Hand-over after visiting the cabling distributor

They need a shielded Cat5e RJ45 plug of the pass-through kind, where the wires come out of the front and are trimmed there. Their installers wire offices and server rooms and lose time on plugs crimped with the colours in the wrong order. Volume is 5 million a year.

**Jack (IEC 60603-7).** Opening 11.9 x 6.8 mm. Eight springs at 1.02 mm pitch, leaning 13 to 24 degrees. Contact edges 5.89 to 6.15 mm below the plug's top once crimped. Latch slot 6.3 mm wide, narrowing to 4.06 mm at the catch. Latch shoulders 5.89 +/- 0.13 mm behind the face that meets the jack's stop. Nose at most 2.34 mm ahead of that face.

**Cable.** Foil-screened, four pairs, with a drain wire. Jacket up to 6.6 mm, insulated wires up to 1.016 mm. The screen must reach the jack's side springs without solder.

**Tool.** One stroke of the hand tool they already own must finish the job. It pushes the contacts in from below, presses up once further back, and shears what sticks out in front. It has no jaws that close round the cable.

**Use**
- 1.5 A a contact, 57 V, Cat5e performance to 100 MHz.
- Holds a 50 N pull on the cable.
- One finger frees it, with under 10 N.
- 500 matings.
- Indoors, -10 to 60 C; plastics to UL 94 V-0.
- At most 25 mm long, because cabinet doors close just behind the cables.

**Price.** 12 cents ex works. They will not pay more than for their present plug.

**Our side.** We mould and stamp small connectors. Our toolroom allows one slide in a mould and wants plastic walls of 1 mm or more, short webs excepted. Assembly is automatic, with nobody fitting pieces by hand.

---

**What the jack leaves me**

The outside of the mating part is 11.68 x 6.6 mm, which leaves 0.22 and 0.2 mm of total play in the opening. Everything else has to fit inside that: the screen, the plastic walls and eight wires.

Three loads matter. A 50 N pull runs from the jacket through the plug to the latch. A finger bends the latch hundreds of times. The tool's single stroke loads the contacts and the cable clamp once.

**Three kinds of piece**

The price and the automatic assembly push me towards few pieces. I settle on one moulded body, eight contacts and one sheet-metal shield. The latch and the cable clamp are part of the body. A separate bar to line up the wires would be a fourth kind to mould, feed and place, so the body guides the wires itself.

**Eight wires at 1.02 mm pitch**

Separate round holes are the obvious guide, but wires of 1.016 mm at 1.02 mm pitch leave 0.004 mm for a wall. The passages therefore merge sideways, and rounded troughs in floor and ceiling keep each wire in its lane. They are 1.12 mm high at the exit. Behind them a ribbed funnel, 4 mm long, gathers the wires from the chamber.

The wires leave through a lip that stands 0.45 mm ahead of the comb between the contacts, and the tool's knife takes the lip off with them. The body is clear, so the installer can check the colours inside as well as at the front.

**Contacts that are driven once**

Each contact is a flat blade of 0.35 mm C260 brass. Phosphor bronze would also serve, but the jack supplies the spring, so I take the better conductor.

- **Shank:** 1.4 mm long. A shank as long as the 2.4 mm head would stretch the 0.57 mm walls between the slots from 1.5 to 2.5 mm.
- **Head:** 0.4 mm high, reaching 1.0 mm ahead of the shank to meet the jack's spring.
- **Tines:** three, bevelled on alternate faces so that they straddle the copper. As sold they stop about 0.03 mm short of the wire passage.
- **Stroke:** 1.0 mm, until the head seats on the groove's floor. The edge is then 6.02 mm below the top.

Ribs in the slot squeeze the blade by 0.03 mm a side, and barbs bite 0.12 mm into each end. Behind the blades the grooves slope out, so a spring leaning more than about 10 degrees touches the blade's rounded front and clears the plastic.

**Clamping and grounding in one place**

A metal ferrule would grip the jacket well, but the tool has no jaws to close it. Instead a wedge 6 mm wide is moulded into the chamber's floor on a thin hinge. The tool's rear punch swings it up by 32.5 degrees, and its foot snaps 0.3 mm onto a sill.

A tongue of the shield lies on the ceiling opposite. The wedge closes the gap under it from 4.5 to about 3.2 mm, so one movement holds the cable and presses its screen onto the shield. A separate ground station as long as the wedge's 3.2 mm pocket would bring the plug to 25.9 mm, over the limit.

The hinge is 0.3 mm thick and 1.0 mm long. Its strain is 0.15 x 0.567 rad / 1.0 = 8.5%, more while the foot snaps past. It yields, so a test has to show that it swings once without cracking; if it cracks, the hinge must be longer.

**A thick cable in a low chamber**

A round 6.6 mm jacket would need a rear part over 9 mm high with 1 mm walls. I keep it at 8.0 mm to save plastic and brass, and the installer squeezes the jacket's end oval. At 4.5 mm high, its 34.2 mm2 needs about 8.6 mm of width; the chamber has 8.8 mm.

**The latch**

The latch grows from the nose on a leaf 6.1 mm wide, 0.5 mm thick and about 2.7 mm long. Pressing the tab turns it 20.8 degrees (0.363 rad), until it lies on the shield. At 2300 MPa that takes 2300 x 0.0635 / 2.7 x 0.363 = 20 N mm, or about 1.5 N at the tab's end. A leaf of the usual 1 mm would be eight times as stiff, about 12 N, and miss the 10 N limit.

**The shield**

Metal plated onto the body would need masking round eight contacts. A folded sleeve of 0.2 mm brass avoids that and makes the ground tongue from the same sheet. Every 0.1 mm more thickness would cost 0.2 mm of width inside.

The sleeve has a roof that passes under the latch, two side arms that end at the body's corner posts, and a dovetailed seam underneath at the rear. A window lets the punch reach the wedge. Lips fold under the arms, starting 2.3 mm behind the contacts; if they ran forward beside the contacts, they would end 0.5 mm from the outer ones.

**Making the pieces**

- **Body:** injection moulded in clear V-0 polycarbonate, which I choose for its toughness in the latch and the hinge. One rear slide forms the chamber, the passages and the room under the latch. The outer sides have 0.6 degrees of draft, thick places are cored, and the gate sits on a small pad at the nose.
- **Contacts:** 40 million a year, blanked from strip, coined at the tines, then plated with nickel and a flash of gold. Thick gold goes only on the mating edge, for the price. Plating comes after cutting because the cut edge is the contact face.
- **Shield:** cut and folded in a progressive die, nickel plated.

We buy resin and strip, and no finished components.

**Order of assembly**

1. The body goes into a nest.
2. Eight contacts are pressed in from below, to their shipping height.
3. The shield slides on from the rear, under the latch, up to the corner posts.
4. Its lips and two lock tabs are folded into the body.
5. Contact height and open passages are checked.

**Check against the brief**

- **Jack opening:** met, 11.68 x 6.6 mm, once the contacts are crimped.
- **Contacts:** met, 1.02 mm pitch, edges 6.02 mm below the top (5.89 to 6.15 allowed). Springs clear the plastic from about 10 degrees.
- **Latch and nose:** met. The shoulders are 5.89 mm behind the stop face and 6.1 mm wide, the tab is 3.25 mm wide, and the nose is 2.1 mm ahead, of at most 2.34.
- **Length:** met, 22.7 mm against 25 mm.
- **Cable and wires:** they fit by size, the thickest jacket only when squeezed oval. To be tested with real cable.
- **Screen to jack, one tool stroke:** to be tested, as is the drain wire's contact with the tongue.
- **50 N pull:** to be tested. The shoulders bear 50 / 1.8 mm2 = 28 MPa, and the wedge's 0.2 mm spur, if it takes the whole pull, presses on the sill's edge with 50 / 1.2 mm2 = 42 MPa, against a yield near 60 MPa. The leaf is the weak place. The catch pushes about 1.4 mm above it, and 70 N mm on 0.25 mm3 would bend it past yield, so the roof of the jack's slot has to hold the tab down. The leaf's stress with that support is still to be worked out; if it yields even so, the leaf must lie nearer the catch's line of push.
- **Release under 10 N:** met by calculation, about 1.5 N.
- **500 matings:** not met by calculation, and still to be tested. Each full press strains the leaf 0.25 x 0.363 / 2.7 = 3.4%, and it may settle. Handbooks allow polycarbonate about 2.4% in repeated bending, so the leaf must grow to about 3.8 mm long.
- **1.5 A:** the shank carries 1.5 / 0.49 = 3.1 A/mm2, but the head's overhang carries 10.7 A/mm2 over 1 mm. Temperature rise to be tested.
- **57 V, Cat5e to 100 MHz, -10 to 60 C:** to be tested.
- **V-0:** the resin is a V-0 grade; its rating at the thinnest webs is to be tested.
- **One slide:** met.
- **Automatic assembly:** to be tested. The pieces go on in straight moves, from below and from behind. Cavities and cycle times for 5 million a year aren't worked out yet.
- **1 mm walls:** met in the chamber's roof and sides, except at the cable mouth's rim. The hinge, the leaf, the exit lip, the comb and slot walls and the webs round the cored pockets are thinner, but short. The plastic is also about 0.8 mm over the lock tabs' seats and 0.3 mm at the mouth's lower rim and 0.7 mm at its upper rim, where the chamfer meets the lead-in. These spots stay open: the toolroom has to agree to them, or the seats, the mouth's trough and lead-in, and the chamfer must be shallower.
- **12 cents:** not costed; material, plating and machine time have to be priced first. Three kinds of piece, a moulded-in latch and clamp, brass contacts and thick gold only where it rubs all serve it.

Two risks remain in the jack. The shoulders' top corners swing back about 0.4 mm when the tab is pressed, which the jack's play must allow. The comb and corner posts also stand 0.6 mm ahead of the stop face, so the jack must be deep enough there. Both need checking against the standard's jack drawing before release; where room is short, the shoulders must slope or the comb and posts move back.

design.py (build123d, millimetres) builds the pieces and their assembly, and ends with product, the parts list, where each made piece names the folder of its shop programs. Its other words: bodies: what moves as one, the first standing still; joins: how the copies of a body hold; joints: a tree, each at 0 in the pose drawn; holds_by: the pair that keeps a setting, or hand, or load; stops: copies that meet at the end of a range; order: each copy with the way it comes from, and how far; show: about six seconds of the product at work; stands: false if it is held, hung or bolted down; set: formed after fitting; part_of: the larger machine; limbs: a latch, tab or flap that bends as part of its piece; yearly: how many are made in a year; spec: the ratings, loads, sizes and flows of such a product; tools: tool points with their payload.

FILE: design.py
"""Shielded pass-through Cat5e plug as sold, before crimping. The contact end faces -y; the latch is on top."""
from math import cos, radians, sin, tan

from build123d import *


# Mating faces, IEC 60603-7 (RJ45 plug)
WIDTH, HEIGHT = 11.68, 6.6
WAYS, PITCH = 8, 1.02
CRIMPED_HEIGHT = 6.02  # top face to the blades' edge, once crimped
LATCH_W, TAB_W = 6.1, 3.25
SHOULDER_BACK = 5.89  # body's front beside the nose to the latch's shoulders

BELLY = 1.4  # underside of the mating part
TOP = BELLY + HEIGHT
LENGTH, STEP_Y = 20.9, 13.4
WAY_X = [(i - (WAYS - 1) / 2) * PITCH for i in range(WAYS)]

# Contacts: a short shank keeps the thin walls between the slots short, and the head reaches forward from it
BLADE_T, CROWN_R = 0.35, 0.35
BLADE_L, SHANK_Y, HEAD_H = 2.4, 2.4, 0.4
SHANK_L, BLADE_H, TINE_H, TINE_PITCH, VALLEY_R = 1.4, 3.6, 0.75, 0.6, 0.14
BARB_Z, BARB_H, BARB_OUT, BARB_BITE = 2.15, 0.25, 0.17, 0.12  # the barbs stay in the slot's ends over the whole stroke
TINE_BEVEL, TINE_LAND = 25, 0.05  # coined on alternate faces, so that the points straddle the conductor
TINES = [(-TINE_PITCH, 1), (0, -1), (TINE_PITCH, 1)]  # place, and the side of the bevel
STROKE = 1.0  # the crimp tool drives the blades in until their heads seat
BLADE_Z = TOP - CRIMPED_HEIGHT - STROKE

# Shield
SHEET, BEND_R, TAB_R, K_FACTOR = 0.2, 0.4, 0.2, 0.4
FIT, TAB_PLAY = 0.05, 0.1  # shield to body; its tabs in their seats
ARM_Y, ARM_TOP, ARM_BOTTOM = 1.1, 6.45, BELLY + TAB_R + SHEET
NOTCH_Y, ROOF_Y, ROOF_W = 8.4, 3.8, 10.0
RELIEF_L, RELIEF_H = 0.7, 0.15  # at the root of each arm
LIP_Y, LIP_L = 8.2, 5.2  # over 1.4 of creepage from the blades
FLANGE_H = 6.4  # of the rear flanges on the sides
LIP_FLAT, FLANGE_FLAT = 1.2, 0.2
WINDOW_Y, WINDOW_L, WINDOW_W = 16.7, 3.0, 9.0
LOCK_X, LOCK_L, LOCK_FLAT = 4.3, 2.0, 0.6  # tabs that end short of the wedge even before they are folded
SEAM_GAP, TOOTH_H, TOOTH_L = 0.04, 0.6, 0.6  # dovetails
TONGUE_W, TONGUE_L, TONGUE_DROP = 5.0, 4.3, 0.76  # on the chamber's ceiling, where the wedge presses the cable's screen against it

# Body
DRAFT, EDGE_R = 0.6, 0.25
REAR_CHAMFER = 0.15  # leads the shield on
INSET = SHEET + FIT
BODY_W, BODY_TOP = WIDTH - 2 * INSET, TOP - INSET
LEDGE_Z, POST_END = 6.2, ARM_Y - FIT
FACE_Y = 0.7  # the body's front beside the nose, above the ledge, which meets the jack's stop
POST_Y = 0.1  # corner posts and comb, below the ledge
RAIL_W, RAIL_END, RAIL_R = 1.2, ROOF_Y - 0.1, 0.6
EXIT_W, EXIT_Y, EXIT_Z = 8.8, -0.35, 4.5  # lip round the wire exits; the tool's knife shears it off with the wires
LEAD_Y, LEAD_Z, MOUTH_Y = 0.4, 3.4, 0.5  # the lip slopes back into the grooves' mouths, between the comb's walls
NOSE_Y, NOSE_TOP, NOSE_R = -1.3, 8.65, 0.7
PAD_D, PAD_H, PAD_Z = 1.2, 0.1, 7.4  # gate pad
RECESS_W, RECESS_L, RECESS_X, RECESS_Y = 1.8, 0.7, 1.1, 0.8
RECESS_DEPTH = 1.4
GROOVE_W, COMB_Z, COMB_R, COMB_EDGE_R = 0.56, BELLY + 0.05, 0.3, 0.2
GROOVE_Z = BLADE_Z + STROKE + HEAD_H  # behind their mouths the grooves are shallow, so that the comb's walls fill
SLOT_W, SLOT_L = BLADE_T + 0.1, SHANK_L + 2 * (BARB_OUT - BARB_BITE)
GROOVE_END = SHANK_Y + SLOT_L / 2
RUN_OUT_Y = 4.2  # the grooves slope out behind the blades, clear of the jack's spring wires
GRIP_L, GRIP_BITE = 0.35, 0.03  # staggered ribs in each slot squeeze the blade's faces
CORING_W, CORING_L, CORING_Y, CORING_DEPTH = 7.6, 1.5, 5.45, 2.0

# Latch; its profiles are (along, above) its underside, from the bend in the leaf
ROOT_Y, ROOT_Z, ROOT_R, LEAF_T = 1.6, 8.25, 0.1, 0.5
BEND_Y, BEND_Z, LEAF_R, LATCH_ANGLE = 3.5, 8.28, 1.2, 21  # the leaf runs close over the body before it rises
RAMP_AT, LATCH_L, TIP_R = 0.85, 12.4, 0.6
SHOULDER_Y, SHOULDER_Z, SHOULDER_R = FACE_Y + SHOULDER_BACK, 10.6, 0.2
CREST_Y, CREST_Z, CREST_R = 5.45, 10.4, 0.9
TAB_KINK = 5.3
TAB_UNDER = [(RAMP_AT, 0), (TAB_KINK, 0), (LATCH_L, 0.15)]
TAB_TOP = [(RAMP_AT, LEAF_T), (2.1, 1.5), (TAB_KINK, 1.0), (LATCH_L, 1.15)]
LATCH_SWING = 20.8  # until the tab lies on the shield

# Wire way, for wires of 1.016 and a cable of 6.6 squeezed oval
WIRE_Z, PASSAGE_H, PASSAGE_DRAFT, CUSP_H = 5.2, 1.12, 0.05, 0.3
FUNNEL_Y, FUNNEL_END = 5.4, 9.4
POCKET_Y, FLOOR_Z = 14.9, 1.95  # the floor where the wedge's pocket begins
SILL_Y, SILL_Z, SILL_L = 18.1, 1.9, 0.5  # and where it ends
PASSAGES = [  # y, floor, ceiling
    (EXIT_Y, WIRE_Z - PASSAGE_H / 2, WIRE_Z + PASSAGE_H / 2),
    (FUNNEL_Y, WIRE_Z - PASSAGE_H / 2 - PASSAGE_DRAFT, WIRE_Z + PASSAGE_H / 2 + PASSAGE_DRAFT),
    (FUNNEL_END, 2.7, 6.45),
]
CHAMBER = [  # y, width, floor, ceiling, corner radius; it leaves walls of over 1.0
    (FUNNEL_Y, 8.0, 5.0, 5.4, 0.15),
    (FUNNEL_END, 8.7, 2.55, 6.6, 1.0),
    (STEP_Y, 8.8, 2.5, 6.64, 1.0),
    (POCKET_Y, 8.82, FLOOR_Z, 6.65, 1.0),
    (SILL_Y + SILL_L, 8.9, SILL_Z, 6.68, 1.0),
    (LENGTH, 9.0, 1.4, 6.7, 1.0),
]
CRADLE_R = 2.6  # a round trough leads the cable through the mouth, and ends behind the sill
CRADLE = [(SILL_Y + SILL_L, FLOOR_Z, 2.0), (LENGTH - 0.6, 1.17, CRADLE_R + 0.05), (LENGTH, 0.7, CRADLE_R + 0.5)]  # y, bottom, radius

# Jacket wedge: the crimp tool swings it once, its foot rides up the pocket's ramp and snaps onto the sill
WEDGE_W, WEDGE_GAP, TIP_GAP, WEDGE_SWING = 6.0, 0.5, 0.1, 32.5
HINGE_T, HINGE_L, RAMP_RUN, HEEL_Y = 0.3, 1.0, 0.45, 17.1  # the punch bears on the heel, under the crest
HINGE_Y, HINGE_Z = POCKET_Y + HINGE_L / 2, FLOOR_Z - HINGE_T / 2
CATCH, SPUR = 0.3, 0.2  # the foot stands so far on the sill, over its whole width, and its spur hangs so far before it

LOW = (Align.CENTER, Align.MIN)
STANDING = (Align.CENTER, Align.CENTER, Align.MIN)


def across(y):
    """Sketch plane across the plug at y, with x and z as its axes; it faces the front."""
    return Plane.XZ.offset(-y)


def turned(pivot, along, above, angle):
    """A point given from a pivot, in axes that are turned by an angle."""
    a = radians(angle)
    return pivot[0] + along * cos(a) - above * sin(a), pivot[1] + along * sin(a) + above * cos(a)


def on_latch(along, above):
    """(y, z) of a point of the latch's profile."""
    return turned((BEND_Y, BEND_Z), along, above, LATCH_ANGLE)


def unswung(y, z):
    """Where a point of the set wedge lies as moulded."""
    return turned((HINGE_Y, HINGE_Z), y - HINGE_Y, z - HINGE_Z, -WEDGE_SWING)


def lean(z):
    """How far a drafted wall stands back at this height; the mould parts at the ledge."""
    return abs(z - LEDGE_Z) * tan(radians(DRAFT))


def mirrored(half):
    """A closed outline from its right half."""
    return half + [(-x, y) for x, y in half[::-1] if x]


def corners(sketch, *points):
    """The sketch's vertices at these points."""
    return [sketch.vertices().sort_by_distance(p)[0] for p in points]


def allowance(radius, angle=90):
    """Flat length of a bend of the shield."""
    return radians(angle) * (radius + K_FACTOR * SHEET)


def seam():
    """(x, y) along the shield's seam, which is locked by a dovetail in each band beside the window."""
    points, neck, head = [(0, STEP_Y)], TOOTH_L / 2, TOOTH_L / 2 + TOOTH_H / 3
    for y in ((STEP_Y + WINDOW_Y - WINDOW_L / 2) / 2, (LENGTH + WINDOW_Y + WINDOW_L / 2) / 2):
        points += [(0, y - neck), (TOOTH_H, y - head), (TOOTH_H, y + head), (0, y + neck)]
    return points + [(0, LENGTH)]


def nose_and_latch():
    bend, ramp = on_latch(LEAF_T / 6, LEAF_T), on_latch(RAMP_AT, LEAF_T)
    foot, shoulder, crest = on_latch((SHOULDER_Y - BEND_Y) / cos(radians(LATCH_ANGLE)), 0), (SHOULDER_Y, SHOULDER_Z), (CREST_Y, CREST_Z)
    with BuildPart() as part:
        # Nose block, spring leaf and the shoulders' rounded lugs
        with BuildSketch(Plane.YZ) as side:
            Polygon((NOSE_Y, LEDGE_Z), (RAIL_END, LEDGE_Z), (RAIL_END, TOP), (ROOT_Y, TOP), (ROOT_Y, ROOT_Z), (BEND_Y, BEND_Z),
                    foot, shoulder, crest, ramp, bend, (ROOT_Y, ROOT_Z + LEAF_T), (NOSE_Y, NOSE_TOP), align=None)
            fillet(corners(side, (NOSE_Y, NOSE_TOP)), NOSE_R)
            fillet(corners(side, (ROOT_Y, TOP), (ROOT_Y, ROOT_Z)), ROOT_R)
            fillet(corners(side, bend), LEAF_R)
            fillet(corners(side, crest), CREST_R)
            fillet(corners(side, shoulder), SHOULDER_R)
        extrude(amount=LATCH_W / 2, both=True)
        with BuildSketch(Plane.XY.offset(LEDGE_Z)):
            with Locations((0, NOSE_Y)):
                RectangleRounded(LATCH_W, LENGTH, EDGE_R, align=LOW)
        extrude(amount=TOP, taper=DRAFT, mode=Mode.INTERSECT)
        # Finger tab
        with BuildPart() as tab:
            with BuildSketch(Plane.YZ):
                Polygon(*[on_latch(*p) for p in TAB_UNDER + TAB_TOP[::-1]], align=None)
            extrude(amount=TAB_W / 2, both=True)
            draft(tab.faces().filter_by(Axis.X), Plane.XY.offset(SHOULDER_Z), DRAFT)
            fillet(tab.faces().sort_by(Axis.Y)[-1].edges().filter_by(lambda e: abs(e.center().X) > 1), TIP_R)
            upper = tab.faces().filter_by(lambda f: f.normal_at().Z > 0.8)
            fillet([e for e in upper.edges() if abs(e.center().X) > 1 or e.center().Y > on_latch(LATCH_L - 1, 0)[0]], EDGE_R)
        # Gate pad
        with BuildSketch(across(NOSE_Y - PAD_H)):
            with Locations((0, PAD_Z)):
                Circle(PAD_D / 2)
        extrude(amount=-2 * PAD_H)
    return part.part


def comb_wall():
    """One wall between two grooves; its round front runs up into the lip."""
    end, toe, knee = RUN_OUT_Y + EDGE_R, (POST_Y, COMB_Z), (POST_Y, LEAD_Z)
    with BuildPart() as wall:
        with BuildSketch(Plane.YZ) as side:
            Polygon(toe, (end, COMB_Z), (end, EXIT_Z), (EXIT_Y + COMB_EDGE_R / 2, EXIT_Z), knee, align=None)
            fillet(corners(side, toe, knee), COMB_R)
        extrude(amount=(PITCH - GROOVE_W) / 2, both=True)
        draft(wall.faces().filter_by(Axis.X), Plane.XY.offset(GROOVE_Z), -DRAFT)
        fillet([e for e in wall.edges() if abs(e.center().X) > 0.1 and e.center().Y < GROOVE_END and e.center().Z < EXIT_Z - 0.1], COMB_EDGE_R)
    return wall.part


def wire_way():
    """The room for cable and wires: eight round passages that merge, the funnel, the chamber and its cradle."""
    cusps = [(i - WAYS / 2) * PITCH for i in range(WAYS + 1)]
    with BuildPart() as way:
        for y, floor, ceiling in PASSAGES:
            ring = [(x, ceiling - CUSP_H) for x in cusps] + [(x, floor + CUSP_H) for x in cusps[::-1]]
            with BuildSketch(across(y)):
                with BuildLine():
                    for a, b in zip(ring, ring[1:] + ring[:1]):
                        SagittaArc(a, b, CUSP_H if a[1] == b[1] else CUSP_H / 4)
                make_face()
        loft(ruled=True)
        for y, width, floor, ceiling, radius in CHAMBER:
            with BuildSketch(across(y)):
                with Locations((0, floor)):
                    RectangleRounded(width, ceiling - floor, radius, align=LOW)
        loft(ruled=True)
        for y, bottom, radius in CRADLE:
            with BuildSketch(across(y)):
                with Locations((0, bottom)):
                    Circle(radius, align=LOW)
        loft(ruled=True)
    return way.part


def wedge_pocket():
    """The room round and under the jacket wedge."""
    under, tip = FLOOR_Z - HINGE_T, SILL_Y - TIP_GAP
    toe, notch, spur = unswung(SILL_Y + CATCH, SILL_Z), unswung(SILL_Y, SILL_Z), unswung(SILL_Y, SILL_Z - SPUR)
    with BuildPart() as pocket:
        with BuildSketch(Plane.YZ):
            Polygon((POCKET_Y - lean(0), 0), (SILL_Y + RAMP_RUN, 0), (SILL_Y, SILL_Z), (SILL_Y, WIRE_Z), (POCKET_Y, WIRE_Z), align=None)
        extrude(amount=WEDGE_W / 2 + WEDGE_GAP, both=True)
        draft(pocket.faces().filter_by(Axis.X), Plane.XY.offset(FLOOR_Z), DRAFT)
        with BuildPart(mode=Mode.SUBTRACT) as wedge:
            with BuildSketch(Plane.YZ):
                Polygon((STEP_Y, TOP), (STEP_Y, under), (POCKET_Y + HINGE_L, under), (HEEL_Y, spur[1]),
                        spur, notch, toe, (tip, SILL_Z), (tip, TOP), align=None)
            extrude(amount=WEDGE_W / 2, both=True)
            draft(wedge.faces().filter_by(Axis.X), Plane.XY.offset(FLOOR_Z), -DRAFT)
    return pocket.part


def make_body():
    wall, nose, way, pocket = comb_wall(), nose_and_latch(), wire_way(), wedge_pocket()
    with BuildPart() as body:
        # Trunk, drafted from the ledge: guide rails ahead of the shield's roof, mating part, taller rear
        for y0, y1, z0, z1, radius in ((FACE_Y, RAIL_END, BELLY, TOP, RAIL_R),
                                       (RAIL_END, STEP_Y, BELLY, BODY_TOP, BEND_R),
                                       (STEP_Y, LENGTH, INSET, BODY_TOP, BEND_R)):
            with BuildSketch(across(y0)) as section:
                Polygon(*mirrored([(BODY_W / 2 - lean(z), z) for z in (z0, LEDGE_Z, z1)]), align=None)
                fillet(section.vertices().group_by(Axis.Y)[0], BEND_R)
                fillet(section.vertices().group_by(Axis.Y)[-1], radius)
            extrude(amount=y0 - y1)
        fillet(body.edges().group_by(Axis.Y)[0], EDGE_R)
        chamfer(body.edges().group_by(Axis.Y)[-1], REAR_CHAMFER)
        with Locations((0, RAIL_END, BODY_TOP)):
            Box(BODY_W - 2 * RAIL_W, 2 * RAIL_END, TOP, align=STANDING, mode=Mode.SUBTRACT)
        # Corner posts, which the shield's arms butt against
        with BuildPart() as posts:
            with BuildSketch(Plane.XY.offset(LEDGE_Z)) as plan:
                with Locations((0, POST_Y)):
                    Rectangle(WIDTH, POST_END - POST_Y, align=LOW)
                fillet(plan.vertices().group_by(Axis.Y)[0], BEND_R)
            extrude(amount=BELLY - LEDGE_Z, taper=DRAFT)
            fillet(posts.edges().group_by(Axis.Z)[0].sort_by(Axis.Y)[:-1], EDGE_R)
        # Comb: one pocket with a sloping mouth, and the walls that part it into grooves
        with BuildPart(mode=Mode.SUBTRACT) as grooves:
            with BuildSketch(Plane.YZ) as side:
                Polygon((0, BELLY), (RUN_OUT_Y, BELLY), (GROOVE_END, GROOVE_Z), (MOUTH_Y, GROOVE_Z), (LEAD_Y, LEAD_Z),
                        (LEAD_Y, EXIT_Z), (0, EXIT_Z), align=None)
            extrude(amount=((WAYS - 1) * PITCH + GROOVE_W) / 2, both=True)
            draft(grooves.faces().filter_by(Axis.X), Plane.XY.offset(GROOVE_Z), DRAFT)
        with GridLocations(PITCH, 0, WAYS - 1, 1):
            add(wall)
        # Lip round the wire exits
        with BuildPart() as lip:
            with BuildSketch(Plane.YZ):
                Polygon((EXIT_Y, LEDGE_Z), (EXIT_Y + lean(EXIT_Z), EXIT_Z), (LEAD_Y, LEAD_Z), (LEAD_Y, LEDGE_Z), align=None)
            extrude(amount=EXIT_W / 2, both=True)
            draft(lip.faces().filter_by(Axis.X), Plane.XY.offset(LEDGE_Z), -DRAFT)
        # Nose and latch, with two cored recesses
        add(nose)
        with BuildSketch(Plane.XY.offset(ROOT_Z + LEAF_T)):
            with Locations((-RECESS_X, RECESS_Y), (RECESS_X, RECESS_Y)):
                Rectangle(RECESS_W, RECESS_L)
        extrude(amount=-RECESS_DEPTH, taper=DRAFT, mode=Mode.SUBTRACT)
        add([way, pocket], mode=Mode.SUBTRACT)
        # Blade slots, with a rib on the bevelled side of each tine
        with BuildSketch(Plane.XY.offset(GROOVE_Z)):
            with Locations(*[(x, SHANK_Y) for x in WAY_X]):
                Rectangle(SLOT_W, SLOT_L)
                with Locations(*[(side * SLOT_W / 2, y) for y, side in TINES]):
                    Rectangle(SLOT_W - BLADE_T + 2 * GRIP_BITE, GRIP_L, mode=Mode.SUBTRACT)
        extrude(amount=WIRE_Z - GROOVE_Z, mode=Mode.SUBTRACT)
        # Coring behind the comb
        with BuildSketch(Plane.XY.offset(BELLY)):
            with Locations((0, CORING_Y)):
                RectangleRounded(CORING_W, CORING_L, EDGE_R)
        extrude(amount=CORING_DEPTH, taper=DRAFT, mode=Mode.SUBTRACT)
        # Seats for the shield's lips and lock tabs
        with BuildSketch(across(LIP_Y)):
            edge, seat = WIDTH / 2 - SHEET - TAB_R, BELLY + INSET
            end = edge - LIP_FLAT - TAB_PLAY
            Polygon((end, BELLY), (WIDTH / 2, BELLY), (WIDTH / 2, seat + SHEET + TAB_R), (edge, seat), (end, seat), align=None)
            mirror(about=Plane.YZ)
        extrude(amount=(LIP_L + TAB_PLAY) / 2, both=True, mode=Mode.SUBTRACT)
        with BuildSketch():
            with Locations((0, WINDOW_Y)):
                Rectangle(2 * (LOCK_X - TAB_R + TAB_PLAY), LOCK_L + TAB_PLAY)
                Rectangle(WEDGE_W + WEDGE_GAP, LOCK_L + TAB_PLAY, mode=Mode.SUBTRACT)
        extrude(amount=SHEET + TAB_R + LOCK_FLAT + TAB_PLAY, taper=DRAFT, mode=Mode.SUBTRACT)
    return body.part


def contact_outline():
    """The gold edge lies on y = 0 with its crown toward -x, and the three tines point toward +y."""
    shank, valley = SHANK_L / 2, (TINE_PITCH / 2, BLADE_H - TINE_H)
    with BuildSketch() as outline:
        Polygon(*mirrored([(shank, 0), (shank, BARB_Z), (shank + BARB_OUT, BARB_Z), (shank + BARB_OUT, BARB_Z + BARB_H),
                           (TINE_PITCH, BLADE_H), valley, (0, BLADE_H)]), align=None)
        with Locations((shank, 0)):
            Rectangle(BLADE_L, HEAD_H, align=(Align.MAX, Align.MIN))
        fillet(corners(outline, (shank - BLADE_L, 0)), CROWN_R)
        fillet(corners(outline, valley, (-valley[0], valley[1]), (shank, 0)), VALLEY_R)
    return outline.sketch


def bevel(x, side):
    """What is coined off a tine, from the upper face or the lower."""
    face, run = BLADE_T * (side > 0), (BLADE_T - TINE_LAND) / tan(radians(TINE_BEVEL))
    with BuildPart() as coin:
        with BuildSketch(Plane.YZ.offset(x)):
            Polygon((BLADE_H - run, face), (BLADE_H, face), (BLADE_H, face - side * (BLADE_T - TINE_LAND)), align=None)
        extrude(amount=TINE_PITCH / 2, both=True)
    return coin.part


def make_contact():
    outline, bevels = contact_outline(), [bevel(*tine) for tine in TINES]
    with BuildPart() as contact:
        extrude(outline, amount=BLADE_T)
        add(bevels, mode=Mode.SUBTRACT)
    return contact.part


def tab_section(root, heading, angle, flat, folded=True):
    """Section of a tab of the shield from its root in mid-sheet: a clockwise bend and a flat, or both still straight."""
    with BuildSketch() as section:
        with BuildLine():
            if folded:
                bend = JernArc(root, heading, TAB_R + SHEET / 2, -angle)
                Line(bend @ 1, bend @ 1 + (bend % 1) * flat)
            else:
                Line(root, Vector(root) + Vector(heading) * (allowance(TAB_R, angle) + flat))
        trace(line_width=SHEET)
    return section.sketch

def make_shield(folded=True):
    """Lips and lock tabs are folded once the shield is on the body; it leaves the die with them straight."""
    lip = tab_section((WIDTH / 2 - SHEET / 2, ARM_BOTTOM), (0, -1), 90, LIP_FLAT, folded)
    lock = tab_section((LOCK_X, SHEET / 2), (-1, 0), 90, LOCK_FLAT, folded)
    flange = tab_section((LENGTH, TOP - SHEET / 2), (1, 0), 90, FLANGE_FLAT)
    tongue = tab_section((LENGTH + TAB_R + SHEET / 2, TOP - SHEET - TAB_R - TONGUE_DROP), (0, -1), 90, TONGUE_L)
    drop = tab_section((LENGTH, TOP - SHEET / 2), (1, 0), 90, TONGUE_DROP)
    side_flange = tab_section((-WIDTH / 2 + SHEET / 2, LENGTH), (0, 1), 90, FLANGE_FLAT)
    with BuildPart() as shield:
        # Sleeve, cut back to two arms and a roof
        with BuildSketch(across(ARM_Y)):
            RectangleRounded(WIDTH, TOP, BEND_R + SHEET, align=LOW)
            offset(amount=-SHEET, mode=Mode.SUBTRACT)
        extrude(amount=ARM_Y - LENGTH)
        with BuildSketch(Plane.YZ):
            Rectangle(STEP_Y, ARM_BOTTOM, align=Align.MIN)
            with Locations((0, ARM_TOP)):
                Rectangle(NOTCH_Y, TOP, align=Align.MIN)
            with Locations((NOTCH_Y, ARM_TOP)):
                Rectangle(RELIEF_L, RELIEF_H, align=Align.MAX)
        extrude(amount=WIDTH, both=True, mode=Mode.SUBTRACT)
        with BuildSketch(Plane.XY.offset(TOP)):
            with Locations((0, ROOF_Y)):
                Rectangle(ROOF_W, NOTCH_Y - ROOF_Y, align=LOW)
        extrude(amount=-SHEET)
        # Seam, and window under the wedge
        with BuildSketch():
            with BuildLine():
                Polyline(seam())
                offset(amount=SEAM_GAP / 2)
            make_face()
            with Locations((0, WINDOW_Y)):
                Rectangle(WINDOW_W, WINDOW_L)
                Rectangle(WINDOW_W, LOCK_L, mode=Mode.SUBTRACT)
                Rectangle(2 * LOCK_X, LOCK_L)
        extrude(amount=SHEET, mode=Mode.SUBTRACT)
        # Lips under the arms, and lock tabs in the window
        for tab, y, length in ((lip, LIP_Y, LIP_L), (lock, WINDOW_Y, LOCK_L)):
            with BuildSketch(across(y)):
                add(tab)
                mirror(about=Plane.YZ)
            extrude(amount=length / 2, both=True)
        # Rear flanges; the roof's carries the ground tongue into the chamber
        with BuildSketch(Plane.XY.offset(TOP / 2)):
            add(side_flange)
            mirror(about=Plane.YZ)
        extrude(amount=FLANGE_H / 2, both=True)
        for tab, width in ((flange, ROOF_W), (drop, TONGUE_W), (tongue, TONGUE_W)):
            with BuildSketch(Plane.YZ):
                add(tab)
            extrude(amount=width / 2, both=True)
    return shield.part


if __name__ == "__main__":
    contact = make_contact()
    assembly = Compound(children=[
        Location() * make_body(),  # Body-1
        *[Pos(x - BLADE_T / 2, SHANK_Y, BLADE_Z) * Plane.YZ.location * contact for x in WAY_X],  # Contact
        Location() * make_shield(),  # Shield-1
    ])

CONTACTS = [f"Contact-{i + 1}" for i in range(WAYS)]
BLADES = [f"blade {i + 1}" for i in range(WAYS)]
FLEX_Y, FLEX_Z = (ROOT_Y + BEND_Y) / 2, BEND_Z + LEAF_T / 2

product = {
    "name": "Shielded pass-through Cat5e RJ45 plug",
    "yearly": 5000000,
    "part_of": "shielded Cat5e network cable",
    "stands": False,
    "pieces": {
        "Body": {"folder": "body", "material": "PC V0", "finish": "clear"},
        "Contact": {"folder": "contact", "material": "brass C260", "finish": "gold"},
        "Shield": {"folder": "shield", "material": "brass C260", "finish": "nickel", "set": True},
    },
    "bodies": {"plug": ["Body-1", "Shield-1"], **{b: [c] for b, c in zip(BLADES, CONTACTS)}},
    "joins": [["Shield-1", "Body-1", "crimp"]],  # a slip fit, locked by its folded lips and tabs
    # The blades are driven one way only, and the slots' ribs and their own barbs keep them from coming back
    "joints": [{"name": b, "type": "slide", "on": "plug", "moves": b, "at": [x, SHANK_Y, GROOVE_Z], "axis": [0, 0, 1],
                "range": [0, STROKE], "holds_by": [c, "Body-1"]} for b, c, x in zip(BLADES, CONTACTS, WAY_X)],
    "limbs": [
        {"name": "latch", "of": "Body-1", "box": [[-LATCH_W, FLEX_Y, ROOT_Z], [LATCH_W, LENGTH, 2 * TOP]],
         "at": [0, FLEX_Y, FLEX_Z], "axis": [-1, 0, 0], "range": [0, LATCH_SWING]},
        {"name": "wedge", "of": "Body-1",
         "box": [[-(WEDGE_W + WEDGE_GAP) / 2, HINGE_Y, 0], [(WEDGE_W + WEDGE_GAP) / 2, SILL_Y - TIP_GAP / 2, FLOOR_Z + HINGE_T]],
         "at": [0, HINGE_Y, HINGE_Z], "axis": [1, 0, 0], "range": [0, WEDGE_SWING]},
    ],
    "stops": [{"joint": "latch", "at": LATCH_SWING, "between": ["latch", "Shield-1"]},
              *[{"joint": b, "at": STROKE, "between": [c, "Body-1"]} for b, c in zip(BLADES, CONTACTS)]],
    "order": [{"put": ["Body-1"]}, {"put": CONTACTS, "from": [0, 0, -1], "travel": 6}, {"put": ["Shield-1"], "from": [0, 1, 0], "travel": 25}],
    "show": [{"move": {**{b: STROKE for b in BLADES}, "wedge": WEDGE_SWING}, "seconds": 2},
             {"move": {"latch": LATCH_SWING}, "seconds": 1.2}, {"move": {"latch": 0}, "seconds": 0.8},
             {"move": {"latch": LATCH_SWING}, "seconds": 1.2}, {"move": {"latch": 0}, "seconds": 0.8}],
    "spec": {"mates": [["Body-1", "RJ45 plug"]], "swap": {"pull": [0, 1, 0], "grip": "Shield-1", "release": "latch", "tools": False},
             "amps": {c: 1.5 for c in CONTACTS}, "size": [22.7, WIDTH, None], "grams": 2.3,
             # The pull that the jack's catch puts on the latch's two shoulders, as one force between them
             "loads": [{"on": "Body-1", "newtons": 50, "way": [0, -1, 0], "at": [0, SHOULDER_Y, TOP + 1.7]}]},
}
